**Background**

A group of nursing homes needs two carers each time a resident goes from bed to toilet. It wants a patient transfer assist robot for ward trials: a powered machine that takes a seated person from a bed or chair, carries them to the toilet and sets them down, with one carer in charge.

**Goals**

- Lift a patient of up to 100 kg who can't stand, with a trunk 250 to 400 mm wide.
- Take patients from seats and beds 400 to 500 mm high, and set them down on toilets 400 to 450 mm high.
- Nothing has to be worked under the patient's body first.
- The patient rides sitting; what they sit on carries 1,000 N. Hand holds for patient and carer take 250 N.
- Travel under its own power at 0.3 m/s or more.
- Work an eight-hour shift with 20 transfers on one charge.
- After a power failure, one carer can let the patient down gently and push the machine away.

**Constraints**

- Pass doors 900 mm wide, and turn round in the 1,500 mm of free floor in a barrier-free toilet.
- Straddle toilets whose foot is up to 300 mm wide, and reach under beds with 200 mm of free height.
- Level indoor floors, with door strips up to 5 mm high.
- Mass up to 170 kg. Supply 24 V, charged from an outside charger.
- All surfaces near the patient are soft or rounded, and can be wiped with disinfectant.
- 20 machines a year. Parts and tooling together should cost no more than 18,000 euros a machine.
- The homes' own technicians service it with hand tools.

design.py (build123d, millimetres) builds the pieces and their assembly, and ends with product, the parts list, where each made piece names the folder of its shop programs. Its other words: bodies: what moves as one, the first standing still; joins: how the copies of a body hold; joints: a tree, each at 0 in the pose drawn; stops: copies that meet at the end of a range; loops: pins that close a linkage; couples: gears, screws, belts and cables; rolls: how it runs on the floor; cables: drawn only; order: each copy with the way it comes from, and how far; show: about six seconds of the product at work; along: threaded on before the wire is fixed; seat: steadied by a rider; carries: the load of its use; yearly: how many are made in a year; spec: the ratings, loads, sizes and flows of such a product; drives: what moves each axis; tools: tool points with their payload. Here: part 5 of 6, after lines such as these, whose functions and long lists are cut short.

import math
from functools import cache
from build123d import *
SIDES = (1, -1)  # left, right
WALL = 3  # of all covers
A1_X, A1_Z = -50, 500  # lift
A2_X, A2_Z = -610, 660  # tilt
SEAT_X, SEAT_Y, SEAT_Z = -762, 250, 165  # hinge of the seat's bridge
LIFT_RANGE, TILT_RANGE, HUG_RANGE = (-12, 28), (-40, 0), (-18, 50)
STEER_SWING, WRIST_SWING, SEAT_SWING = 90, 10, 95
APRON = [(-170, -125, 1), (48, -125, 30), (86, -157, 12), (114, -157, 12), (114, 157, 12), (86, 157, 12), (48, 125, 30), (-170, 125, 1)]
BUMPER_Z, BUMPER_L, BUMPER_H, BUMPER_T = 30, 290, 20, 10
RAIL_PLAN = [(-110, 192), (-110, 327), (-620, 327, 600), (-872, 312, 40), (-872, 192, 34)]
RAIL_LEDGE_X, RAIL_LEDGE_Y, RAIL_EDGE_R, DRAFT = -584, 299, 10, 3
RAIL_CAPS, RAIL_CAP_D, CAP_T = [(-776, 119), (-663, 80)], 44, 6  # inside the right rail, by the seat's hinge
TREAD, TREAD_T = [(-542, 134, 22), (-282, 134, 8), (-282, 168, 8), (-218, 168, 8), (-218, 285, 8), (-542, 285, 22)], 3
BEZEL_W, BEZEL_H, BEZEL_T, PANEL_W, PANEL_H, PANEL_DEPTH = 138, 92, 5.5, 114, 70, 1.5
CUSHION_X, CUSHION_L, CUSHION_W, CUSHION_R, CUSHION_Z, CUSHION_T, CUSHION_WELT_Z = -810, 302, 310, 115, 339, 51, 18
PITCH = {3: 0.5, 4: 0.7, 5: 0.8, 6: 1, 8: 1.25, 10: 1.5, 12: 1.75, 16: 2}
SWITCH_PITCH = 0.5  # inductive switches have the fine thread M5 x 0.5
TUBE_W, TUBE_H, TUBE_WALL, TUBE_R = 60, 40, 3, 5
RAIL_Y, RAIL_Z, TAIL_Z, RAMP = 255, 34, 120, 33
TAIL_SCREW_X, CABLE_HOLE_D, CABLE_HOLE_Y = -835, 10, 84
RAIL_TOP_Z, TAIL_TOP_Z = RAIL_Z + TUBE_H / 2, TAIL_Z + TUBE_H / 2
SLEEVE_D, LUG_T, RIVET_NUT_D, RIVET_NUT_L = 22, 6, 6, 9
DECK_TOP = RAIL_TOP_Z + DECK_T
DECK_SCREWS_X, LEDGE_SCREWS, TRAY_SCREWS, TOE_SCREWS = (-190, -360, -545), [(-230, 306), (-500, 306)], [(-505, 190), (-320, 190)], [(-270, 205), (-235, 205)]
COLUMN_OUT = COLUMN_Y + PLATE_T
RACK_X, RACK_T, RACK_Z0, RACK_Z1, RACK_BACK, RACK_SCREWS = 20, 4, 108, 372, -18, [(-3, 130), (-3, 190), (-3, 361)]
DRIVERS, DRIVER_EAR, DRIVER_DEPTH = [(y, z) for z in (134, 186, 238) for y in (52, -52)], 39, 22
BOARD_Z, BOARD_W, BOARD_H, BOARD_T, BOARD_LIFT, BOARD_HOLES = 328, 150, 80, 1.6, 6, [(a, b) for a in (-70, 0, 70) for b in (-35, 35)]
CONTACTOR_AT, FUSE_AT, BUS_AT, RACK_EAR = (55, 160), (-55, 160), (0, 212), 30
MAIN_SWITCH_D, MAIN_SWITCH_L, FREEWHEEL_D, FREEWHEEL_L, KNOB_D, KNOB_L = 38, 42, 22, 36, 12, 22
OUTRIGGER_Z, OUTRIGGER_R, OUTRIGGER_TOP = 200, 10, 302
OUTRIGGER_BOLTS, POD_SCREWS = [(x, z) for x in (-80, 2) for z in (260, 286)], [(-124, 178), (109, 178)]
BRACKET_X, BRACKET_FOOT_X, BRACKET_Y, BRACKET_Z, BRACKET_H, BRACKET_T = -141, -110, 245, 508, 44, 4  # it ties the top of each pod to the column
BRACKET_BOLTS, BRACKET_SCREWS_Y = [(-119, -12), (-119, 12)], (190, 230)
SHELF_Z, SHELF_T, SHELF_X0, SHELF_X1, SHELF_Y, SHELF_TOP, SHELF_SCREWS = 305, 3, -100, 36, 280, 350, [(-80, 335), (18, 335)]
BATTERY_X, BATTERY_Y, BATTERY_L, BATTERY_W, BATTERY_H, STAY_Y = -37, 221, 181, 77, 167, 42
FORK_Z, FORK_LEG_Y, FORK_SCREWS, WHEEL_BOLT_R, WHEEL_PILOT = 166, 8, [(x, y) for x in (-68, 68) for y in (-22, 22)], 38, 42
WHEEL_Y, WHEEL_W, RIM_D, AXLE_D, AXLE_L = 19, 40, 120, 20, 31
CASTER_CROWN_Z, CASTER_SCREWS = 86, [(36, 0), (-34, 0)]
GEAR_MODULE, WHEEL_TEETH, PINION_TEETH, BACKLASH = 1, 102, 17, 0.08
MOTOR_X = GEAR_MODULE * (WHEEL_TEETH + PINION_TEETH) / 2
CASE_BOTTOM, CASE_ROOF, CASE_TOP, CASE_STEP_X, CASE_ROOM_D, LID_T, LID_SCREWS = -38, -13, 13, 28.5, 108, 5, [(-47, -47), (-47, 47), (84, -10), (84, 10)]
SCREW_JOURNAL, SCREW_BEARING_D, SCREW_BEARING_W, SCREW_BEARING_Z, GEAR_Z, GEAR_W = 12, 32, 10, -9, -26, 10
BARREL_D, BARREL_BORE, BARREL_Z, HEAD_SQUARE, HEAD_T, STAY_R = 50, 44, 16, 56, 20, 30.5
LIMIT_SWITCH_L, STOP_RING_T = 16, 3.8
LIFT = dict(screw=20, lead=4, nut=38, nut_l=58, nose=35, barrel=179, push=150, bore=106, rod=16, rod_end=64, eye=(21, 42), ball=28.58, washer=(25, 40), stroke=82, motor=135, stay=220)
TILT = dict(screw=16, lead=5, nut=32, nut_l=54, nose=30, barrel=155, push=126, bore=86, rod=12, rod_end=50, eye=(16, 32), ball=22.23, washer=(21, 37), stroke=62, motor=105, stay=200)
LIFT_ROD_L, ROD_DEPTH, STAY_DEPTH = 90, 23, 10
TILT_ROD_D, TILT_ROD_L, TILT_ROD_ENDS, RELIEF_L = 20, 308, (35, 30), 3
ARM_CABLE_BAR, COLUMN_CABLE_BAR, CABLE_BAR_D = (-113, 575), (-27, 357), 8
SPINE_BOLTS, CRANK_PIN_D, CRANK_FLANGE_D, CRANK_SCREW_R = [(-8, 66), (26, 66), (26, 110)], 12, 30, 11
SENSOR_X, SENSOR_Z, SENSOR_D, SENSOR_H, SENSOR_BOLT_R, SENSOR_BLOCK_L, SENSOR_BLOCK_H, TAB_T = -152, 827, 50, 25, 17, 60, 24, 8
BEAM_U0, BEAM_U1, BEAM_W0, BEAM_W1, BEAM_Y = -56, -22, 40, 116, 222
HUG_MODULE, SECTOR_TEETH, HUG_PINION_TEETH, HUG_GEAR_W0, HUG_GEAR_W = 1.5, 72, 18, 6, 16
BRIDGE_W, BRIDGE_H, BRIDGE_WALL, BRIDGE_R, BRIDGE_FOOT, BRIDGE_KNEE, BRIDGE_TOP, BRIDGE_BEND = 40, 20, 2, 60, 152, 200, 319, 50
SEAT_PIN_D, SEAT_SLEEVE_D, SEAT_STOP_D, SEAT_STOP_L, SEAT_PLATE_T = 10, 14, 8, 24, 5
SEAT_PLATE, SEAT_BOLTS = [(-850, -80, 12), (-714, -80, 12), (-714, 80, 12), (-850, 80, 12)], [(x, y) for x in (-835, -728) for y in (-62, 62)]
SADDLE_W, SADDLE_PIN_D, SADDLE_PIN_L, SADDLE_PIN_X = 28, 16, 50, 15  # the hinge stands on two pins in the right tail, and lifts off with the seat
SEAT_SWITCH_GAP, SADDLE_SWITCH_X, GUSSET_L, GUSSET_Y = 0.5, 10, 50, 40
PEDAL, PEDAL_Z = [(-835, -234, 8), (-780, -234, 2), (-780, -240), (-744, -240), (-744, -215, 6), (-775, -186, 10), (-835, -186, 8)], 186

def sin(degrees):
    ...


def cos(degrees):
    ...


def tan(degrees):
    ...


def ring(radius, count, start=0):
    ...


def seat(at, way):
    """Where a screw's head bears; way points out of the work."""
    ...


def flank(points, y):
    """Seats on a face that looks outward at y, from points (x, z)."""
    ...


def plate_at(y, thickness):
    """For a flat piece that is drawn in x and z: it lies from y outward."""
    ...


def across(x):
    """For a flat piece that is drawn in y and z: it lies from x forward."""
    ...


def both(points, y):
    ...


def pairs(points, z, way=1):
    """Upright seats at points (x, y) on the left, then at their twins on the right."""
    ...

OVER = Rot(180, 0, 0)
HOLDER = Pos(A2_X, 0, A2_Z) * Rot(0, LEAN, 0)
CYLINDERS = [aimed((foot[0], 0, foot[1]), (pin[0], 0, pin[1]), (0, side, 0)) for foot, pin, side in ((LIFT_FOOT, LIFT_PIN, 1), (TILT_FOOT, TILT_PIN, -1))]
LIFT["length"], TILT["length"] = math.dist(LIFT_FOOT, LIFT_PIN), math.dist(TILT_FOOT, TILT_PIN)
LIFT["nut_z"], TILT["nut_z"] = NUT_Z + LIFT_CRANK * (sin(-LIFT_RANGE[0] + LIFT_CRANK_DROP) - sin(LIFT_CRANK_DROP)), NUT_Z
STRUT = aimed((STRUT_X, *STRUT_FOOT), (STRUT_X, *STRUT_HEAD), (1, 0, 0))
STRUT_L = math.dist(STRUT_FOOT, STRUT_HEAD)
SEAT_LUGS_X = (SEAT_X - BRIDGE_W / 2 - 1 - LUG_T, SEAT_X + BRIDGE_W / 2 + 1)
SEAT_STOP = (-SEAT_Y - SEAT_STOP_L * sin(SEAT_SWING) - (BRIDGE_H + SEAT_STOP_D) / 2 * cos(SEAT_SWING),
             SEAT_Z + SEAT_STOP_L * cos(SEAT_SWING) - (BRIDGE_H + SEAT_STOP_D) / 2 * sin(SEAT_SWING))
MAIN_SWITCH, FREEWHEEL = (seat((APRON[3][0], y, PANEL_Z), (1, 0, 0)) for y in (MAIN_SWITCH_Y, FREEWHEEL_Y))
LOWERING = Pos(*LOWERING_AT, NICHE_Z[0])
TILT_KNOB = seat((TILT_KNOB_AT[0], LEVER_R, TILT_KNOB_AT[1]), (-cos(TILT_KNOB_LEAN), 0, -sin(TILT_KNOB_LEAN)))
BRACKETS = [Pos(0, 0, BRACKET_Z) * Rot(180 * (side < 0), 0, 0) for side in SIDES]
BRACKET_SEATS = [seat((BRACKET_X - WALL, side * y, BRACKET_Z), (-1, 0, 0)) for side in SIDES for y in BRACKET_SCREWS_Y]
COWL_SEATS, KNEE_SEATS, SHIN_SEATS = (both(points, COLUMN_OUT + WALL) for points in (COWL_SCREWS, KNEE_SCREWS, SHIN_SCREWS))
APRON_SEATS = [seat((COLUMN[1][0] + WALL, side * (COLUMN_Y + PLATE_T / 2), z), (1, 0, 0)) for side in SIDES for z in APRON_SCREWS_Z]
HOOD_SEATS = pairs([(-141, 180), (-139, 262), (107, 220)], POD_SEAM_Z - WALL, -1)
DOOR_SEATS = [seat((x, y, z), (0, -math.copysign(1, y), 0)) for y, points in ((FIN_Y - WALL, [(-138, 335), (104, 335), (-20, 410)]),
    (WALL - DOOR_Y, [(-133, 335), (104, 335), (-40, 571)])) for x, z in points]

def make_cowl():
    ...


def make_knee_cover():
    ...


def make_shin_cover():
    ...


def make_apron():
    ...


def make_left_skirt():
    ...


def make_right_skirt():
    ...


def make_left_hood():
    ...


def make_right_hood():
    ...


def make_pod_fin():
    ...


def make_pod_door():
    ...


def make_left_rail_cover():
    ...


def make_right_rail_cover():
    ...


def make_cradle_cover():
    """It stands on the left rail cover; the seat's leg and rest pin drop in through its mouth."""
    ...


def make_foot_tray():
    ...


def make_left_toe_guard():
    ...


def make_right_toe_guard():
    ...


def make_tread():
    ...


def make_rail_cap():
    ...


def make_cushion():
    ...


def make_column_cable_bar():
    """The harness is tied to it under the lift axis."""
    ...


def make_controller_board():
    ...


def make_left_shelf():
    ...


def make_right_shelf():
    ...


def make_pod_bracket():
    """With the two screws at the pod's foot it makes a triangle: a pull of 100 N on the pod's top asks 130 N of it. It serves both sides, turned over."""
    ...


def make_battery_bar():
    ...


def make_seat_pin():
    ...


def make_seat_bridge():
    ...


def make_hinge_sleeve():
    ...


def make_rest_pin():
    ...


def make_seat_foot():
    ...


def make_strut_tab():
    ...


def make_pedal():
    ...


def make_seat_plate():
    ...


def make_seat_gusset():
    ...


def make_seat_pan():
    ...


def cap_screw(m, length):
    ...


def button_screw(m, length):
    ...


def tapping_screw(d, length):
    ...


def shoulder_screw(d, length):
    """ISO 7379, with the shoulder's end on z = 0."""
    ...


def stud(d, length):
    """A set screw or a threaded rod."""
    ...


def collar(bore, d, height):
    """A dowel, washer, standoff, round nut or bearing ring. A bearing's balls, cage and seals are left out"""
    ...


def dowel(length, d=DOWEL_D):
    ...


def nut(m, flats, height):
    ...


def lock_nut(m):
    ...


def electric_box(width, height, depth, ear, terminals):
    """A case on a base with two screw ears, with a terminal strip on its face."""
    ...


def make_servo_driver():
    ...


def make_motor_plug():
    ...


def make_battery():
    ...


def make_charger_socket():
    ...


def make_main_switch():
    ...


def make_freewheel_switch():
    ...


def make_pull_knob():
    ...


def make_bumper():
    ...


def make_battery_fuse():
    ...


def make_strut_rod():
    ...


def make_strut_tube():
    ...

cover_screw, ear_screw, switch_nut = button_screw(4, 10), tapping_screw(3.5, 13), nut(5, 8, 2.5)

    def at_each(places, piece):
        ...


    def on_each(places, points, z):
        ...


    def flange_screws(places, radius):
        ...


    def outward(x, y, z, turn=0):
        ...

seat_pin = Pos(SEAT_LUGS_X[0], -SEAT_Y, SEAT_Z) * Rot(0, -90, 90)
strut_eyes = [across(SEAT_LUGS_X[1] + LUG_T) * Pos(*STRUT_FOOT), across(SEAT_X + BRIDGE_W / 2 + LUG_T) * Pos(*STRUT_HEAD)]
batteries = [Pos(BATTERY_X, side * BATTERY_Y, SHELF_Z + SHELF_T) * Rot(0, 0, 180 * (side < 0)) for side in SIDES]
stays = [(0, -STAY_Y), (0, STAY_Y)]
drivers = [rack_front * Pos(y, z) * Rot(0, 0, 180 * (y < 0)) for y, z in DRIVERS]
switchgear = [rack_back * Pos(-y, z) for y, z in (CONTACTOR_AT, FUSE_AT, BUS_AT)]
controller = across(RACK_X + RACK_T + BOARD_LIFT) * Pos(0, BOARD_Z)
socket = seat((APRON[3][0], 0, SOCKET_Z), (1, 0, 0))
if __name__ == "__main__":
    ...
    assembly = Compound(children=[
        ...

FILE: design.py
        outward(COLUMN_CABLE_BAR[0], 0, COLUMN_CABLE_BAR[1]) * make_column_cable_bar(),  # Column cable bar-1
        *at_each(both([COLUMN_CABLE_BAR], COLUMN_OUT), button_screw(4, 16)),  # Cable bar screw
        *at_each(drivers, make_servo_driver()),  # Servo driver
        *at_each(drivers, make_motor_plug()),  # Motor plug
        *at_each(on_each(drivers, ring(DRIVER_EAR, 2), 3), button_screw(4, 8)),  # Driver screw
        switchgear[0] * electric_box(46, 46, 42, RACK_EAR, 40),  # Contactor-1
        switchgear[1] * electric_box(46, 24, 18, RACK_EAR, 40),  # Fuse holder-1
        switchgear[2] * electric_box(50, 36, 20, RACK_EAR, 48),  # Distribution block-1
        *at_each(on_each(switchgear, ring(RACK_EAR, 2), 3), button_screw(4, 8)),  # Switchgear screw
        *at_each(on_each([controller], BOARD_HOLES, -BOARD_LIFT - RACK_T), collar(3, 4.2, BOARD_LIFT + RACK_T)),  # Standoff
        controller * make_controller_board(),  # Controller board-1
        *at_each(on_each([controller], BOARD_HOLES, BOARD_T), cap_screw(3, 8)),  # Controller screw
        make_left_shelf(),  # Left shelf-1
        make_right_shelf(),  # Right shelf-1
        *at_each(both(SHELF_SCREWS, COLUMN_OUT + SHELF_T), cap_screw(6, 10)),  # Shelf screw
        *at_each(BRACKETS, make_pod_bracket()),  # Pod bracket
        *at_each([place * s for place in BRACKETS for s in flank(BRACKET_BOLTS, COLUMN_OUT + BRACKET_T)], cap_screw(6, 12)),  # Pod bracket screw
        *at_each(batteries, make_battery()),  # Battery
        *at_each([place * Pos(0, 0, BATTERY_H + SHELF_T) for place in batteries], make_battery_fuse()),  # Battery fuse
        *at_each(on_each(batteries, stays, 180), stud(6, 190)),  # Battery stay
        *at_each([s * OVER for s in on_each(batteries, stays, -SHELF_T)], lock_nut(6)),  # Stay nut
        *at_each([place * Pos(0, 0, BATTERY_H) for place in batteries], make_battery_bar()),  # Battery bar
        *at_each(on_each(batteries, stays, BATTERY_H + SHELF_T), lock_nut(6)),  # Battery nut

        make_apron(),  # Apron-1
        *at_each(APRON_SEATS, cover_screw),  # Apron screw
        Pos(APRON[3][0], 0, BUMPER_Z) * make_bumper(),  # Bumper-1
        socket * make_charger_socket(),  # Charger socket-1
        socket * Pos(0, 0, -WALL - 4) * collar(22, 28, 4),  # Charger socket nut-1
        MAIN_SWITCH * make_main_switch(),  # Main switch-1
        MAIN_SWITCH * Pos(0, 0, -WALL - 5) * collar(MAIN_SWITCH_D, 46, 5),  # Main switch nut-1
        LOWERING * make_pull_knob(),  # Lowering knob-1
        FREEWHEEL * make_freewheel_switch(),  # Freewheel switch-1
        FREEWHEEL * Pos(0, 0, -WALL - 4) * collar(FREEWHEEL_D, 28, 4),  # Freewheel switch nut-1
        *at_each([place * Pos(0, 0, -WALL - 6) * Rot(0, 0, 30) for place in (LOWERING, TILT_KNOB)], nut(KNOB_D, 18, 6)),  # Knob nut
        make_cowl(),  # Cowl-1
        *at_each(COWL_SEATS, cover_screw),  # Cowl screw
        make_knee_cover(),  # Knee cover-1
        *at_each(KNEE_SEATS, cover_screw),  # Knee cover screw
        make_shin_cover(),  # Shin cover-1
        *at_each(SHIN_SEATS, cover_screw),  # Shin cover screw
        make_left_skirt(),  # Left skirt-1
        make_right_skirt(),  # Right skirt-1
        make_left_hood(),  # Left hood-1
        make_right_hood(),  # Right hood-1
        make_pod_fin(),  # Pod fin-1
        make_pod_door(),  # Pod door-1
        *at_each(HOOD_SEATS, ear_screw),  # Hood screw
        *at_each(DOOR_SEATS, ear_screw),  # Door screw
        *at_each(pairs(POD_SCREWS, OUTRIGGER_Z, -1), tapping_screw(4.2, 19)),  # Pod screw
        *at_each(BRACKET_SEATS, cover_screw),  # Pod top screw
        make_left_rail_cover(),  # Left rail cover-1
        make_right_rail_cover(),  # Right rail cover-1
        *at_each([seat((x, -RAIL_PLAN[0][1] - z * tan(DRAFT), z), (0, cos(DRAFT), sin(DRAFT))) for x, z in RAIL_CAPS], make_rail_cap()),  # Rail cap
        make_cradle_cover(),  # Cradle cover-1
        *at_each(pairs(LEDGE_SCREWS, DECK_TOP + WALL), button_screw(4, 8)),  # Rail cover screw
        *at_each(pairs([(TAIL_SCREW_X, RAIL_Y)], TAIL_TOP_Z + WALL), button_screw(4, 12)),  # Tail cover screw
        make_left_toe_guard(),  # Left toe guard-1
        make_right_toe_guard(),  # Right toe guard-1
        make_foot_tray(),  # Foot tray-1
        *at_each(pairs(TRAY_SCREWS + TOE_SCREWS, DECK_TOP + WALL), button_screw(4, 8)),  # Tray screw
        *at_each([Pos(0, 0, DECK_TOP + WALL), Pos(0, 0, DECK_TOP + WALL + TREAD_T) * OVER], make_tread()),  # Tread

        Pos(SEAT_X, 0, 0) * make_seat_bridge(),  # Seat bridge-1
        Pos(SEAT_X, SEAT_Y, SEAT_Z) * Rot(0, 90, 0) * make_rest_pin(),  # Rest pin-1
        Pos(SEAT_X, SEAT_Y, BRIDGE_FOOT) * make_seat_foot(),  # Seat foot-1
        Pos(SEAT_X, -SEAT_Y, SEAT_Z) * Rot(0, 90, 0) * make_hinge_sleeve(),  # Hinge sleeve-1
        across(SEAT_X + BRIDGE_W / 2) * make_strut_tab(),  # Strut tab-1
        Pos(0, 0, PEDAL_Z) * make_pedal(),  # Pedal-1
        Pos(0, 0, CUSHION_Z - 2 * SEAT_PLATE_T) * make_seat_plate(),  # Seat plate-1
        *at_each([plate_at(side * GUSSET_Y, SEAT_PLATE_T) for side in SIDES], make_seat_gusset()),  # Seat gusset
        Pos(0, 0, CUSHION_Z - SEAT_PLATE_T) * make_seat_pan(),  # Seat pan-1
        *at_each([seat((x, y, CUSHION_Z - 2 * SEAT_PLATE_T), (0, 0, -1)) for x, y in SEAT_BOLTS], button_screw(5, 10)),  # Seat screw
        Pos(CUSHION_X, 0, CUSHION_Z) * make_cushion(),  # Cushion-1
        seat_pin * make_seat_pin(),  # Seat pin-1
        *at_each(flange_screws([seat_pin], CRANK_SCREW_R), cap_screw(4, 10)),  # Seat pin screw
        across(SEAT_LUGS_X[0] - 0.5) * Pos(*SEAT_STOP) * dowel(55),  # Seat stop-1
        STRUT * make_strut_rod(),  # Strut rod-1
        STRUT * make_strut_tube(),  # Strut tube-1
        *at_each(strut_eyes, shoulder_screw(8, 10)),  # Strut screw
        *at_each([place * Pos(0, 0, -LUG_T) * OVER for place in strut_eyes], nut(6, 10, 5.2)),  # Strut nut
    ])


# The product. Every machine thread is set with medium thread locker, for which "joins" has no word

def n(name, count=1, batch=0):
    """The names of a batch of copies."""
    return [f"{name}-{batch * count + k + 1}" for k in range(count)]


def one(*names, batch=0):
    return [f"{name}-{batch + 1}" for name in names]


def point(place, *at):
    return [round(v, 2) for v in (place * Pos(*at)).position]


def way(place, *toward):
    return [round(v, 5) for v in (place * Pos(*toward)).position - place.position]


def put(copies, toward, travel=40):
    return {"put": copies, "from": list(toward), "travel": travel}


def from_both_sides(name, count, travel=40, first=0):
    return [put(n(name, count, first + k), (0, side, 0), travel) for k, side in enumerate(SIDES)]


def made(material, finish, *names):
    return {name: {"folder": name.lower().replace(" ", "_"), "material": material, "finish": finish} for name in names}


def bought(what, *names, **more):
    return {name: {"bought": what, **more} for name in names}


def thread(male, d, start, end, pitch=None):
    return {"male": male, "d": d, "pitch": pitch or PITCH[d], "from": list(start), "to": list(end)}


def tapped(d, points, start, end):
    return [thread(False, d, (u, v, start), (u, v, end)) for u, v in points]


def hinge(name, on, moves, at, axis, **more):
    return {"name": name, "type": "hinge", "on": on, "moves": moves, "at": list(at), "axis": list(axis), **more}


WHITE, DARK, BLACK, GREEN, FRAME = "#f1f0ec paint", "#4b4a4e paint", "black paint", "#a9c256 plastic", "#3a3a3d paint"
STEEL, ALUMINIUM = "mild steel S235", "aluminium 6061-T6"
X, Y, Z, BACK, DOWN = (1, 0, 0), (0, 1, 0), (0, 0, 1), (-1, 0, 0), (0, 0, -1)
U, W, AFT, UNDER = (way(HOLDER, *v) for v in (X, Z, BACK, DOWN))
HANDS, AXES = ("left", "right"), ("lift", "tilt")
HUG_MOTOR = "planetary gear motor 24 V 60 W, 216:1, 30 N m, with CANopen driver, absolute encoder and brake with release button"

pieces = {
    **made(STEEL, FRAME, "Rail", "Ramp", "Tail", "Cross tube", "Front tie", "Caster sleeve", "Foot plate", "Lift lug", "Cradle", "Column plate", "Left outrigger",
           "Right outrigger", "Left shelf", "Right shelf",
           "Battery bar", "Pod bracket", "Fork top", "Fork leg", "Arm hub", "Crank", "Arm plate", "Arm roof", "Arm belly", "Arm cable bar"),
    **made(STEEL, DARK, "Handlebar", "Bar tab", "Holding plate", "Bolster rib", "Rear grip", "Seat bridge", "Seat foot", "Rest pin", "Hinge sleeve", "Strut tab", "Pedal", "Seat plate", "Seat gusset"),
    **made(STEEL, WHITE, "Hinge lug", "Saddle plate"),
    **made("steel C45", WHITE, "Saddle pin"),
    **made("alloy steel 42CrMo4", "blackened steel", "Kingpin", "Lift shaft", "Trunnion", "Tilt pin", "Tilt axle", "Seat pin", "Pivot pin", "Wrist pin", "Steering pinion",
           "Sector", "Holding pinion"),
    **made("case-hardening steel 16MnCr5", "blackened steel", "Screw gear", "Motor pinion"),
    **made("steel C45", "blackened steel", "Steering gear", "Bearing ring", "Lift push tube", "Tilt push tube", "Tilt rod", "Axle spacer", "Kingpin spacer"),
    **made(ALUMINIUM, "aluminium", "Steering housing", "Wheel hub", "Lift housing", "Gear case", "Gear lid", "Cylinder head", "Lift barrel", "Tilt barrel", "Knuckle", "Stop ring",
           "Spine", "Spine block", "Sensor block", "Beam", "Link", "Column cable bar"),
    **made("aluminium 7075-T6", "aluminium", "Yoke plate", "Motor yoke"),
    **made(ALUMINIUM, DARK, "Deck", "Chest plate", "Carrier", "Seat pan"),
    **made("aluminium 5052-H32", "aluminium", "Rack"),
    **made("aluminium 5052-H32", DARK, "Forearm plate"),
    **made("aluminium 6061-T4", DARK, "Patient grip"),
    **made("phosphor bronze", "bronze", "Guide bush", "Trunnion bush", "Pivot bush", "Pinion bush"),
    **made("PA12", WHITE, "Caster cover", "Wheel cover", "Left skirt", "Right skirt", "Left hood", "Right hood", "Pod fin", "Pod door", "Head cover", "Head tail", "Head cap",
           "Left shell", "Right shell", "Rail cap", "Cradle cover"),
    **made("PA12", DARK, "Apron", "Cowl", "Knee cover", "Shin cover", "Left toe guard", "Right toe guard", "Left arm cover", "Right arm cover", "Elbow cover", "Left tip cover",
           "Right tip cover", "Bezel",
           "Left link cover", "Right link cover", "Wrist cap"),
    **made("PA12", "#333337 paint", "Gear guard", "Left shoulder cover", "Right shoulder cover", "Left hub cover", "Right hub cover"),
    **made("ABS", "#f1f0ec plastic", "Left rail cover", "Right rail cover"),
    **made("ABS", "#4b4a4e plastic", "Foot tray"),
    **made("foam", GREEN, "Chest pad", "Forearm pad", "Holding pad", "Cushion"),
    **made("rubber NBR", "black rubber", "Tread", "Buffer"),
    **made("rubber PU", "black rubber", "Lift buffer"),
    **made("silicone", "#b4b2b4 plastic", "Keymat"),
    **made("FR4", "green plastic", "Controller board", "Keypad board"),

    **bought("ISO7380 M4x10", "Wheel cover screw", "Gear guard screw", "Arm cover screw", "Elbow cover screw", "Tip cover screw", "Head cover screw",
             "Shoulder cover screw", "Hub cover screw", "Link cover screw",
             "Shell screw", "Apron screw", "Cowl screw", "Knee cover screw", "Shin cover screw", "Pod top screw", finish="blackened steel"),
    **bought("ISO7380 M4x8", "Driver screw", "Switchgear screw", "Damper screw"),
    **bought("ISO7380 M4x8", "Caster cover screw", "Rail cover screw", "Tray screw", finish="blackened steel"),
    **bought("ISO7380 M4x12", "Rack screw", "Tail cover screw", "Gear lid screw", finish="blackened steel"),
    **bought("ISO7380 M4x16", "Cable bar screw"),
    **bought("ISO7380 M5x10", "Seat screw"),
    **bought("ISO7380 M5x12", "Pinion screw"),
    **bought("ISO7380 M6x12", "Sector screw"),
    **bought("ISO7380 M6x16", "Block screw"),
    **bought("ISO7380 M6x20", "Spine screw"),
    **bought("ISO7380 M8x16", "Column screw", "Wheel screw"),
    **bought("ISO4762 M3x8", "Lift encoder screw", "Controller screw"),
    **bought("ISO4762 M3x12", "Tilt reader screw"),
    **bought("ISO4762 M4x10", "Trunnion screw", "Tilt axle screw", "Tilt pin screw", "Seat pin screw"),
    **bought("ISO4762 M4x12", "Steering motor screw", "Lift pin screw"),
    **bought("ISO4762 M4x16", "Holding motor screw"),
    **bought("ISO4762 M5x16", "Steering housing screw", "Motor screw", "Bar tab screw"),
    **bought("ISO4762 M5x25", "Forearm plate screw", "Carrier screw"),
    **bought("ISO4762 M5x30", "Force sensor screw"),
    **bought("ISO4762 M6x10", "Shelf screw"),
    **bought("ISO4762 M6x12", "Pod bracket screw"),
    **bought("ISO4762 M6x16", "Lift housing screw"),
    **bought("ISO4762 M6x35", "Steering gear screw"),
    **bought("ISO4762 M6x40", "Beam screw", "Chest plate screw"),
    **bought("ISO4762 M8x16", "Outrigger screw"),
    **bought("ISO10642 M8x20", "Wheel drive screw"),
    **bought("ISO7380 M8x30", "Yoke screw"),
    **bought("ISO10642 M4x12", "Deck screw"),
    **bought("ISO10642 M5x16", "Patient grip screw"),
    **bought("TAPPING 2.9x9.5", "Keypad board screw"),
    **bought("TAPPING 3.5x13", "Head cap screw", "Hood screw", "Door screw"),
    **bought("TAPPING 4.2x19", "Pod screw"),
    **bought("ISO4026 M3x3", "Pinion set screw"),
    **bought("ISO4026 M4x5", "Steering set screw"),
    **bought("ISO4026 M8x10", "Hub set screw"),
    **bought(f"ROD M5x{LIFT['stay']}", "Lift tie rod"),
    **bought(f"ROD M5x{TILT['stay']}", "Tilt tie rod"),
    **bought("ROD M6x190", "Battery stay"),
    **bought(f"ROD M16x{LIFT_ROD_L}", "Lift rod"),
    **bought("nylon washer 25 x 40 x 3", "Lift eye washer", material="PA6", finish="white plastic", grams=3),
    **bought("NYLON M20", "Tilt eye washer"),
    **bought("ISO4035 M5x0.5", "Limit switch nut", "Seat switch nut"),
    **bought("ISO4032 M5", "Tie rod nut"),
    **bought("ISO7040 M6", "Battery nut", "Stay nut"),
    **bought("ISO4032 M6", "Strut nut"),
    **bought("ISO4035 M12", "Tilt rod nut"),
    **bought("ISO4035 M12x1", "Gear nut", "Knob nut"),
    **bought("ISO4035 M16", "Lift rod nut"),
    **bought("ISO2338 8x16", "Column dowel"),
    **bought("hardened dowel pin ISO 8734 8 m6 x 55", "Seat stop", material="steel", grams=22),
    **bought("hardened dowel pin ISO 8734 8 m6 x 30", "Stop pin", material="steel", grams=12),
    **bought("hardened dowel pin ISO 8734 6 m6 x 30", "Yoke dowel", material="steel", grams=7),
    **bought("hardened dowel pin ISO 8734 4 m6 x 20", "Wrist dowel", material="steel", grams=2),
    **bought("STANDOFF M3x10", "Standoff"),
    **bought("knurled blind rivet nut M4, flush head", "Rivet nut", material="steel", grams=1, threads=tapped(4, [(0, 0)], -TUBE_WALL, -RIVET_NUT_L)),
    **bought("encoder magnet in an aluminium carrier 6 x 9", "Encoder magnet", material="aluminium", grams=1),
    **bought("BEARING 6005", "Kingpin bearing outer", "Kingpin bearing inner"),
    **bought("BEARING 6205", "Tilt bearing outer", "Tilt bearing inner"),
    **bought("sealed ball bearing 6207-2RS, 35 x 72 x 17", "Lift bearing outer", material="steel", grams=210),
    **bought("sealed ball bearing 6207-2RS, 35 x 72 x 17", "Lift bearing inner", material="steel", grams=80),
    **bought("angular contact ball bearing 7201, 12 x 32 x 10", "Screw bearing outer", material="steel", grams=27),
    **bought("angular contact ball bearing 7201, 12 x 32 x 10", "Screw bearing inner", material="steel", grams=10),
    **bought("shaft nut KM5, M25 x 1.5", "Kingpin nut", material="steel", grams=25, threads=[thread(False, 25, (0, 0, 0), (0, 0, 7), 1.5)]),
    **bought("wide washer 8.4 x 28 x 2", "Wheel washer", material="steel", grams=9),
    **bought("wide washer 5.3 x 20 x 1.5", "Pinion washer", material="steel", grams=3),
    **bought("wide washer 6.4 x 25 x 2", "Sector washer", material="steel", grams=7),
    **bought("parallel key DIN 6885 A 8 x 7 x 56", "Link key", material="steel", grams=24),
    **bought("parallel key DIN 6885 3 x 3 x 12", "Gear key", material="steel", grams=1),
    **bought("shoulder screw ISO 7379 8 x 10, M6", "Strut screw", material="steel", finish="blackened steel", grams=12, threads=[thread(True, 6, (0, 0, 0), (0, 0, -11))]),
    **bought("swivel caster 75 mm, 120 kg, M12 stem", "Caster stem", material="steel", grams=140, threads=[thread(True, 12, (0, 0, 100), (0, 0, 125))]),
    **bought("swivel caster 75 mm, 120 kg, M12 stem", "Caster fork", material="steel", grams=230, threads=tapped(4, CASTER_SCREWS, CASTER_CROWN_Z, CASTER_CROWN_Z - 6)),
    **bought("swivel caster 75 mm, 120 kg, M12 stem", "Caster wheel", material="TPU", finish="black rubber", grams=130),
    **bought("bevel gear motor 24 V 100 W, 40:1, 10 N m, with encoder and brake", "Wheel drive", material="steel", finish=BLACK, grams=3200,
             threads=tapped(8, ring(WHEEL_BOLT_R, 4, 45), FORK_LEG_Y, FORK_LEG_Y - 14)),
    **bought("bevel gear motor 24 V 100 W, 40:1, 10 N m, with encoder and brake", "Wheel drive shaft", material="steel", grams=200,
             threads=tapped(8, [(0, 0)], WHEEL_Y + AXLE_L - 0.5, WHEEL_Y + AXLE_L - 19.5)),
    **bought("polyurethane tyre 150 x 40, for bonding to a 120 rim", "Tyre", material="TPU", finish="black rubber", grams=420),
    **bought("planetary gear motor 24 V 40 W, 66:1, 5.5 N m, with absolute encoder", "Steering motor", material="steel", finish=BLACK, grams=850),
    **bought("planetary gear motor 24 V 40 W, 66:1, 5.5 N m, with absolute encoder", "Steering motor shaft", material="steel", grams=26),
    **bought("brushless motor 24 V 200 W, 1500 rpm, 1.27 N m, 8 mm shaft, with encoder and brake with release lever", "Lift motor", material="aluminium", finish=BLACK, grams=1450),
    **bought("brushless motor 24 V 200 W, 1500 rpm, 1.27 N m, 8 mm shaft, with encoder and brake with release lever", "Lift rotor", material="steel", grams=400),
    **bought("brushless motor 24 V 100 W, 1500 rpm, 0.64 N m, 8 mm shaft, with encoder and brake with release lever", "Tilt motor", material="aluminium", finish=BLACK, grams=1100),
    **bought("brushless motor 24 V 100 W, 1500 rpm, 0.64 N m, 8 mm shaft, with encoder and brake with release lever", "Tilt rotor", material="steel", grams=260),
    **bought(HUG_MOTOR, "Holding motor", material="steel", finish=BLACK, grams=1400),
    **bought(HUG_MOTOR, "Holding motor shaft", material="steel", grams=55, threads=tapped(5, [(0, 0)], HUG_GEAR_W0 + 0.5 - BEAM_W0, HUG_GEAR_W0 + 13.5 - BEAM_W0)),
    **bought("one-way rotary damper 70 mm, clockwise, 5 N m at 200 rpm", "Lift damper", material="steel", grams=120),
    **bought("one-way rotary damper 70 mm, clockwise, 5 N m at 200 rpm", "Lift damper hub", material="steel", grams=55),
    **bought("one-way rotary damper 70 mm, anticlockwise, 5 N m at 200 rpm", "Tilt damper", material="steel", grams=120),
    **bought("one-way rotary damper 70 mm, anticlockwise, 5 N m at 200 rpm", "Tilt damper hub", material="steel", grams=55),
    **bought("load measuring pin 16 mm with flange, 20 kN, 5 V, output of 0.3 to 3 V", "Lift pin", material="stainless steel", grams=90),
    **bought("ball screw 20 x 4 with safety nut, 10 kN, 29 kN static", "Lift ball screw", material="steel", grams=465, threads=[thread(True, 12, (0, 0, GEAR_Z + 1), (0, 0, GEAR_Z - 8), 1)]),
    **bought("ball screw 20 x 4 with safety nut, 10 kN, 29 kN static", "Lift ball nut", material="steel", grams=410, threads=[thread(True, LIFT["nose"], (0, 0, 0), (0, 0, 12), 1.5)]),
    **bought("ball screw 16 x 5 with safety nut, 8 kN, 17 kN static", "Tilt ball screw", material="steel", grams=280, threads=[thread(True, 12, (0, 0, GEAR_Z + 1), (0, 0, GEAR_Z - 8), 1)]),
    **bought("ball screw 16 x 5 with safety nut, 8 kN, 17 kN static", "Tilt ball nut", material="steel", grams=285, threads=[thread(True, TILT["nose"], (0, 0, 0), (0, 0, 12), 1.5)]),
    **bought("spherical rod end SI 16, M16", "Lift rod end", material="steel", grams=210, threads=tapped(16, [(0, 0)], -LIFT["rod_end"], 28 - LIFT["rod_end"])),
    **bought("spherical rod end SI 12, M12", "Tilt rod end", material="steel", grams=110, threads=tapped(12, [(0, 0)], -TILT["rod_end"], 21 - TILT["rod_end"])),
    **bought("inductive proximity switch M5 x 0.5, 16 long, 24 V", "Limit switch", "Seat switch", material="stainless steel", grams=2,
             threads=[thread(True, 5, (0, 0, 0), (0, 0, -LIMIT_SWITCH_L), SWITCH_PITCH)]),
    **bought("absolute magnetic encoder 14 bit, 5 V", "Lift encoder", material="aluminium", finish=BLACK, grams=25),

    **bought("absolute encoder read head, 5 V", "Tilt reader", material="aluminium", finish=BLACK, grams=12, threads=tapped(3, [(0, -7), (0, 7)], 0, -8)),
    **bought("magnetic scale ring 56 x 68", "Encoder ring", material="steel", finish="blackened steel", grams=22),
    **bought("force and torque sensor 1 kN, 100 N m, 5 V, outputs of 0.3 to 3 V for Fx, Fy, Fz and Mz", "Force sensor", material="aluminium", grams=140,
             threads=tapped(5, ring(SENSOR_BOLT_R, 4, 45), 0, 8.5) + tapped(5, ring(SENSOR_BOLT_R, 4, 45), SENSOR_H, SENSOR_H - 8.5)),
    **bought("CANopen servo driver 24 V, 12 A, 30 A peak, with brake output, brake release input and keyed motor plug", "Servo driver", material="aluminium", finish="#2c4f86 paint", grams=160),
    **bought("CANopen servo driver 24 V, 12 A, 30 A peak, with brake output, brake release input and keyed motor plug", "Motor plug", material="PA6", finish="green plastic", grams=4),
    **bought("battery main switch 24 V 100 A", "Main switch", material="PA6-GF30", finish="black plastic", grams=110, threads=[thread(True, MAIN_SWITCH_D, (0, 0, 0), (0, 0, -12), 1.5)]),
    **bought("panel nut M38 x 1.5", "Main switch nut", material="PA6", finish="black plastic", grams=3, threads=[thread(False, MAIN_SWITCH_D, (0, 0, 0), (0, 0, 5), 1.5)]),
    **bought("pull knob with Bowden cable, spring return", "Lowering knob", material="steel", finish="#d8261c plastic", grams=60, threads=[thread(True, KNOB_D, (0, 0, 0), (0, 0, -KNOB_L), 1)]),
    **bought("pull knob with Bowden cable, spring return", "Tilt release knob", material="steel", finish="black plastic", grams=45, threads=[thread(True, KNOB_D, (0, 0, 0), (0, 0, -KNOB_L), 1)]),
    **bought("selector switch 22 mm, one changeover contact, 24 V 3 A", "Freewheel switch", material="PA6", finish="black plastic", grams=30,
             threads=[thread(True, FREEWHEEL_D, (0, 0, 0), (0, 0, -14), 1)]),
    **bought("DC contactor 24 V 80 A", "Contactor", material="PBT-GF30", finish="black plastic", grams=330),
    **bought("covered fuse holder with fuses of 40 A, 10 A and 3 A", "Fuse holder", material="PBT-GF30", finish="black plastic", grams=60),
    **bought("two-pole distribution block 80 A, with one way fused at 10 A", "Distribution block", material="PA6", finish="grey plastic", grams=110),
    **bought("sealed lead battery 12 V 22 Ah", "Battery", material="ABS", finish="#2b2b2e plastic", grams=6600),
    **bought("in-line fuse holder with lid and 60 A fuse", "Battery fuse", material="PBT-GF30", finish="black plastic", grams=35),
    **bought("foam switch mat 297 x 85 x 10, 7 mm overtravel, four wires, self-adhesive", "Pinch strip", material="foam", finish="#4b4a4e plastic", grams=65),
    **bought("foam switch mat 168 x 78 x 10, 7 mm overtravel, with 8k2 end resistor, self-adhesive", "Nose strip", material="foam", finish="#4b4a4e plastic", grams=35),
    **bought("foam ribbon switch 20 x 4, 2.5 mm overtravel, with 8k2 end resistor, self-adhesive", "Shoulder strip", material="foam", finish="#333337 plastic", grams=7),
    **bought("ribbon switch 76 x 17 x 1, 5 V, self-adhesive", "Grip switch", material="PET", finish="#4b4a4e plastic", grams=2),
    **bought("rubber bumper strip 20 x 10, 290 long, self-adhesive", "Bumper", material="rubber", finish="black rubber", grams=60),
    **bought("rubber edging for 4 mm sheet", "Slot edging", material="rubber", finish="black rubber", grams=6),
    **bought("emergency stop button 16 mm, two break contacts, 24 V 3 A", "Stop button", "Rear stop button", material="PC", finish="#d8261c plastic", grams=22,
             threads=[thread(True, 16, (0, 0, -PANEL_DEPTH), (0, 0, -18), 1)]),
    **bought("panel nut M16 x 1", "Stop button nut", "Rear stop nut", material="PA6", finish="black plastic", grams=1, threads=[thread(False, 16, (0, 0, 0), (0, 0, 4), 1)]),
    **bought("charger socket, three poles, 24 V 8 A", "Charger socket", material="PA6", finish="black plastic", grams=25, threads=[thread(True, 22, (0, 0, 0), (0, 0, -14), 1)]),
    **bought("panel nut M22 x 1", "Charger socket nut", "Freewheel switch nut", material="PA6", finish="black plastic", grams=2, threads=[thread(False, 22, (0, 0, 0), (0, 0, 4), 1)]),
    **bought("membrane keypad, 9 keys, 5 V", "Side keypad", material="PET", finish="#8c8b8e plastic", grams=5),
    **bought("rubber plug for tube 32 x 2", "Bar plug", material="rubber", finish="#4b4a4e plastic", grams=11),
    **bought("rubber plug for tube 25 x 3", "Grip plug", material="rubber", finish="black rubber", grams=6),
    **bought("rubber cable grommet for a 36 mm hole", "Harness grommet", material="rubber", finish="black rubber", grams=8),
    **bought("gas spring 15/6, 120 N, 40 mm stroke", "Strut tube", material="steel", finish=BLACK, grams=75),
    **bought("gas spring 15/6, 120 N, 40 mm stroke", "Strut rod", material="steel", finish="blackened steel", grams=35),
}
pieces["Tilt rod"]["threads"] = [thread(True, TILT["rod"], (0, 0, start), (0, 0, end)) for start, end in ((0, TILT_ROD_ENDS[0] - RELIEF_L), (TILT_ROD_L, TILT_ROD_L - TILT_ROD_ENDS[1] + RELIEF_L))]
pieces["Gear case"]["threads"] = tapped(5, ring(STAY_R, 4, 45), CASE_TOP, CASE_TOP - 12)
for hand, side in zip(HANDS, SIDES):
    pieces[f"{hand.title()} shelf"]["threads"] = tapped(6, [(BATTERY_X, side * BATTERY_Y + k * STAY_Y) for k in (-1, 1)], SHELF_Z + SHELF_T, SHELF_Z)
for name, size in zip(AXES, (LIFT, TILT)):
    pieces[f"{name.title()} push tube"]["threads"] = tapped(size["rod"], [(0, 0)], size["push"], size["push"] - 26)

bodies = {
    "frame": [],
    "arm": [*one("Arm hub", "Lift shaft", "Encoder magnet", "Arm roof", "Arm belly", "Arm cable bar", "Lift pin", "Left arm cover", "Right arm cover", "Elbow cover", "Left tip cover",
                 "Right tip cover", "Tilt axle", "Tilt reader", "Nose strip", "Tilt release knob"), "Knob nut-2",
            *(c for name in ("Pinch strip", "Hub set screw", "Crank", "Arm plate", "Lift pin screw", "Lift bearing inner", "Tilt axle screw", "Axle spacer", "Tilt bearing inner",
                             "Tilt reader screw") for c in n(name, 2)),
            *n("Trunnion", 2, 1), *n("Trunnion screw", 4, 1), *n("Arm cover screw", 6), *n("Elbow cover screw", 4), *n("Tip cover screw", 4)],
    "holder": [*one("Knuckle", "Encoder ring", "Tilt pin", "Sensor block", "Force sensor", "Bar tab", "Handlebar", "Beam", "Chest plate", "Chest pad", "Forearm plate",
                    "Forearm pad", "Patient grip", "Head cover", "Head tail",
                    "Head cap", "Bezel", "Keymat", "Keypad board", "Stop button", "Stop button nut", "Left shoulder cover", "Right shoulder cover", "Left hub cover", "Right hub cover"),
               *(c for name in ("Tilt bearing outer", "Tilt pin screw", "Spine", "Spine block", "Bar plug", "Grip switch", "Patient grip screw", "Head cap screw", "Shoulder strip", "Yoke plate", "Motor yoke",
                                "Pinion bush", "Holding motor") for c in n(name, 2)),
               *(c for name in ("Force sensor screw", "Bar tab screw", "Beam screw", "Chest plate screw", "Forearm plate screw", "Keypad board screw", "Shoulder cover screw", "Stop pin",
                                "Pivot bush", "Hub cover screw") for c in n(name, 4)),
               *n("Spine screw", 6), *n("Block screw", 8), *n("Head cover screw", 6), *n("Yoke screw", 8), *n("Yoke dowel", 8), *n("Holding motor screw", 8)],
    "saddle": [*one("Saddle plate", "Seat pin", "Seat stop", "Strut screw", "Strut nut"), *n("Hinge lug", 2), *n("Saddle pin", 2), *n("Seat pin screw", 2)],
    "seat": [*one("Seat bridge", "Seat foot", "Rest pin", "Hinge sleeve", "Strut tab", "Pedal", "Seat plate", "Seat pan", "Cushion"), *n("Seat gusset", 2), *n("Seat screw", 4), "Strut screw-2", "Strut nut-2"],
    "strut rod": ["Strut rod-1"],
    "strut tube": ["Strut tube-1"],
}
joints = [
    hinge("lift", "frame", "arm", (A1_X, 0, A1_Z), Y, range=LIFT_RANGE),
    hinge("tilt", "arm", "holder", (A2_X, 0, A2_Z), Y, range=TILT_RANGE),
    {"name": "seat mount", "type": "slide", "on": "frame", "moves": "saddle", "at": (SEAT_X, -SEAT_Y, TAIL_Z), "axis": Z, "range": (0, SADDLE_PIN_L), "comes_out": True},
    hinge("seat", "saddle", "seat", (SEAT_X, -SEAT_Y, SEAT_Z), X, range=(0, SEAT_SWING), holds_by="hand"),
    hinge("strut swing", "saddle", "strut rod", point(STRUT, 0, 0, 0), X),
    {"name": "strut stroke", "type": "slide", "on": "strut rod", "moves": "strut tube", "at": point(STRUT, 0, 0, 80), "axis": way(STRUT, *Z)},
]
# The gas spring takes a third of the seat's weight: the seat lies firmly in its cradle, and stays open past 45 degrees.
# It swings up to let the patient in from a chair or toilet; at a bed or a low chair it is lifted off, saddle and all, and only the rails go under the frame.
stops = [{"joint": "seat mount", "at": 0, "between": ["Saddle plate-1", "Tail-2"]},
         {"joint": "seat", "at": 0, "between": ["Rest pin-1", "Cradle-1"]}, {"joint": "seat", "at": SEAT_SWING, "between": ["Seat bridge-1", "Seat stop-1"]}]
loops = [{"between": ["strut tube", "seat"], "at": point(STRUT, 0, 0, STRUT_L), "axis": X}]
couples = []
# Lift: 1.27 N m x 6 on a 4 mm lead at 90% gives 10.8 kN, on a crank of 111 mm at least. Tilt: 0.64 N m x 6 on a 5 mm lead gives 4.3 kN, on 82 mm. The drivers limit the peaks.
# Holding arms: 30 N m x 4 at 96% is 115 N m, or 450 N on each pad at 255 mm. The carer sets the squeeze; the drives keep that torque as the foam gives, and the brakes
# shut when the power goes. The pads close to 220 apart, and their bolsters to 180: they lie under the patient's arms, so that he can't slide through at any lean.
# At the worst, upright and with legs that give way, 100 kg ask 980 N. Friction of 0.5 gives 450 N at the pads, and 45 N at the chest from 6 degrees of toe-in: each bolster
# takes 245 N. Ribs, wrists and links are made for 500 N each, the whole weight with no friction at all. Lifted, the chest pad leans 43 degrees, and friction alone carries.
drives = [{"joint": "lift", "by": ["Lift motor-1", "Lift rotor-1"], "rated": 1200, "peak": 1500, "speed": 5, "brake": True},
          {"joint": "tilt", "by": ["Tilt motor-1", "Tilt rotor-1"], "rated": 350, "peak": 680, "speed": 5, "brake": True}]
joins = [
    *([a, b, "weld"] for a, b in [  # MAG fillet and butt welds
        ("Front tie-1", "Foot plate-1"), ("Front tie-1", "Foot plate-2"), *((c, "Saddle plate-1") for c in n("Hinge lug", 2) + n("Saddle pin", 2)), *((c, "Tail-1") for c in n("Cradle", 2)),
        *((c, "Cross tube-2") for c in n("Rail", 2)), *((c, "Arm cable bar-1") for c in n("Arm plate", 2)),
        *((c, "Cross tube-1") for name in ("Rail", "Foot plate", "Lift lug") for c in n(name, 2)), *((c, "Arm hub-1") for name in ("Crank", "Arm plate") for c in n(name, 2)),
        *((c, skin) for c in n("Arm plate", 2) for skin in one("Arm roof", "Arm belly")), ("Bar tab-1", "Handlebar-1"),
        *((c, "Seat bridge-1") for c in one("Seat foot", "Rest pin", "Hinge sleeve", "Strut tab", "Pedal", "Seat plate")), *((c, "Seat plate-1") for c in n("Seat gusset", 2))]),
    *([a, b, "press"] for a, b in [*(("Seat stop-1", c) for c in n("Hinge lug", 2)), *((c, "Rack-1") for c in n("Standoff", 6)),
                                   *((c, "Handlebar-1") for c in n("Bar plug", 2))]),
    *([a, b, "crimp"] for a, b in zip(n("Rivet nut", 8), [*(rail for rail in n("Rail", 2) for _ in DECK_SCREWS_X), *n("Tail", 2)])),
    *([a, b, "glue"] for a, b in [one("Slot edging", "Rack"), one("Chest pad", "Chest plate"), one("Forearm pad", "Forearm plate"), one("Cushion", "Seat pan"), one("Bezel", "Head cap"),
                                  one("Encoder ring", "Knuckle"), one("Encoder magnet", "Lift shaft"), one("Nose strip", "Elbow cover"), one("Bumper", "Apron"),
                                  *((c, "Right rail cover-1") for c in n("Rail cap", 2)), one("Cradle cover", "Left rail cover")]),
]

base_steps, arm_steps, hub_steps, pod_steps, battery_steps, groups = [], [], [], [], [], []
for k, (name, place, size) in enumerate(zip(AXES, CYLINDERS, (LIFT, TILT))):
    own = lambda *names: [f"{name.title()} {piece}-1" for piece in names]
    out, back = way(place, *Z), way(place, *DOWN)
    rear_buffer, front_buffer = ("Lift buffer-1", "Stop ring-1")[k], f"Buffer-{k + 1}"
    rod_nuts = n(f"{name.title()} rod nut", 2)
    washers = n(f"{name.title()} eye washer", 2)  # they fill the fork, and so keep the ball nut from turning
    bodies[f"{name} cylinder"] = [*one("Gear case", "Gear lid", "Bearing ring", "Cylinder head", "Guide bush", batch=k), *own("motor", "barrel", "damper"), *n(f"{name.title()} tie rod", 4),
                                  *(c for piece, count in (("Gear lid screw", 4), ("Screw bearing outer", 2), ("Motor screw", 4), ("Limit switch", 2), ("Limit switch nut", 2),
                                      ("Tie rod nut", 4), ("Damper screw", 2), ("Trunnion bush", 2)) for c in n(piece, count, k)), rear_buffer]
    bodies[f"{name} rod"] = [*own("ball nut", "push tube", "rod", "rod end"), *rod_nuts, *washers, front_buffer]
    bodies[f"{name} screw"] = [*own("ball screw", "damper hub"), *one("Gear key", "Screw gear", "Gear nut", batch=k), *n("Screw bearing inner", 2, k)]
    bodies[f"{name} rotor"] = [*own("rotor"), *one("Motor pinion", "Pinion set screw", batch=k)]
    joints += [hinge(f"{name} swing", ("frame", "arm")[k], f"{name} cylinder", point(place, 0, 0, 0), Y),
               {"name": f"{name} stroke", "type": "slide", "on": f"{name} cylinder", "moves": f"{name} rod", "at": point(place, 0, 0, BARREL_Z + size["barrel"]), "axis": out},
               hinge(f"{name} screw", f"{name} cylinder", f"{name} screw", point(place, 0, 0, 0), out),
               hinge(f"{name} rotor", f"{name} cylinder", f"{name} rotor", point(place, MOTOR_X, 0, 0), out)]
    loops.append({"between": [f"{name} rod", ("arm", "holder")[k]], "at": point(place, 0, 0, size["length"]), "axis": Y})
    couples += [{"follows": f"{name} screw", "drive": f"{name} stroke", "ratio": -360 / size["lead"], "between": own("ball screw", "ball nut"), "unit": True},
                {"follows": f"{name} rotor", "drive": f"{name} screw", "ratio": -WHEEL_TEETH / PINION_TEETH, "between": one("Motor pinion", "Screw gear", batch=k)}]
    joins += [[*one("Guide bush", "Cylinder head", batch=k), "press"], [rear_buffer, *one("Bearing ring", batch=k), "glue"], [front_buffer, *own("push tube"), "glue"],
              *([c, *own("rod end"), "glue"] for c in washers), *([c, *one("Gear case", batch=k), "press"] for c in n("Trunnion bush", 2, k))]
    groups += [
        {"group": f"{name} motor", "steps": [{"put": own("motor", "rotor")}, put(one("Motor pinion", batch=k), back), put(one("Pinion set screw", batch=k), way(place, *BACK), 10)]},
        {"group": f"{name} head", "steps": [{"put": one("Cylinder head", batch=k)}, put(one("Guide bush", batch=k), back)]},
        {"group": f"{name} rod", "steps": [{"put": own("rod")}, put(rod_nuts[:1], back), put(rod_nuts[1:], out)]},
        {"group": f"{name} cylinder", "steps": [
            {"put": one("Gear case", batch=k)}, *(put([c], way(place, 0, side, 0), 20) for c, side in zip(n("Trunnion bush", 2, k), SIDES)),
            *(put([outer, inner], out) for outer, inner in zip(n("Screw bearing outer", 2, k), n("Screw bearing inner", 2, k))),
            put(one("Bearing ring", batch=k), out), put([rear_buffer], out), put(own("ball screw", "ball nut"), out, 100),
            {"put": one("Gear key", batch=k), "path": [way(place, 4, 0, 0), way(place, 0, 0, -60)]},
            put(one("Screw gear", batch=k), back, 60), put(one("Gear nut", batch=k), back), put([f"@{name} motor"], out, 60), put(n("Motor screw", 4, k), out),
            put(one("Gear lid", batch=k), back), put(n("Gear lid screw", 4, k), back), put(own("damper", "damper hub"), back), put(n("Damper screw", 2, k), back),
            put(own("push tube"), out, 130), put([front_buffer], out, 140), put(own("barrel"), out, 250),
            put(n("Limit switch", 2, k), way(place, *Y)),
            put(n("Limit switch nut", 2, k), way(place, *Y)), put(n(f"{name.title()} tie rod", 4), out), put([f"@{name} head"], out, 100), put(n("Tie rod nut", 4, k), out),
            put([f"@{name} rod"], out), put(own("rod end"), out), *(put([c], way(place, 0, side, 0), 10) for c, side in zip(washers, SIDES))]},
    ]
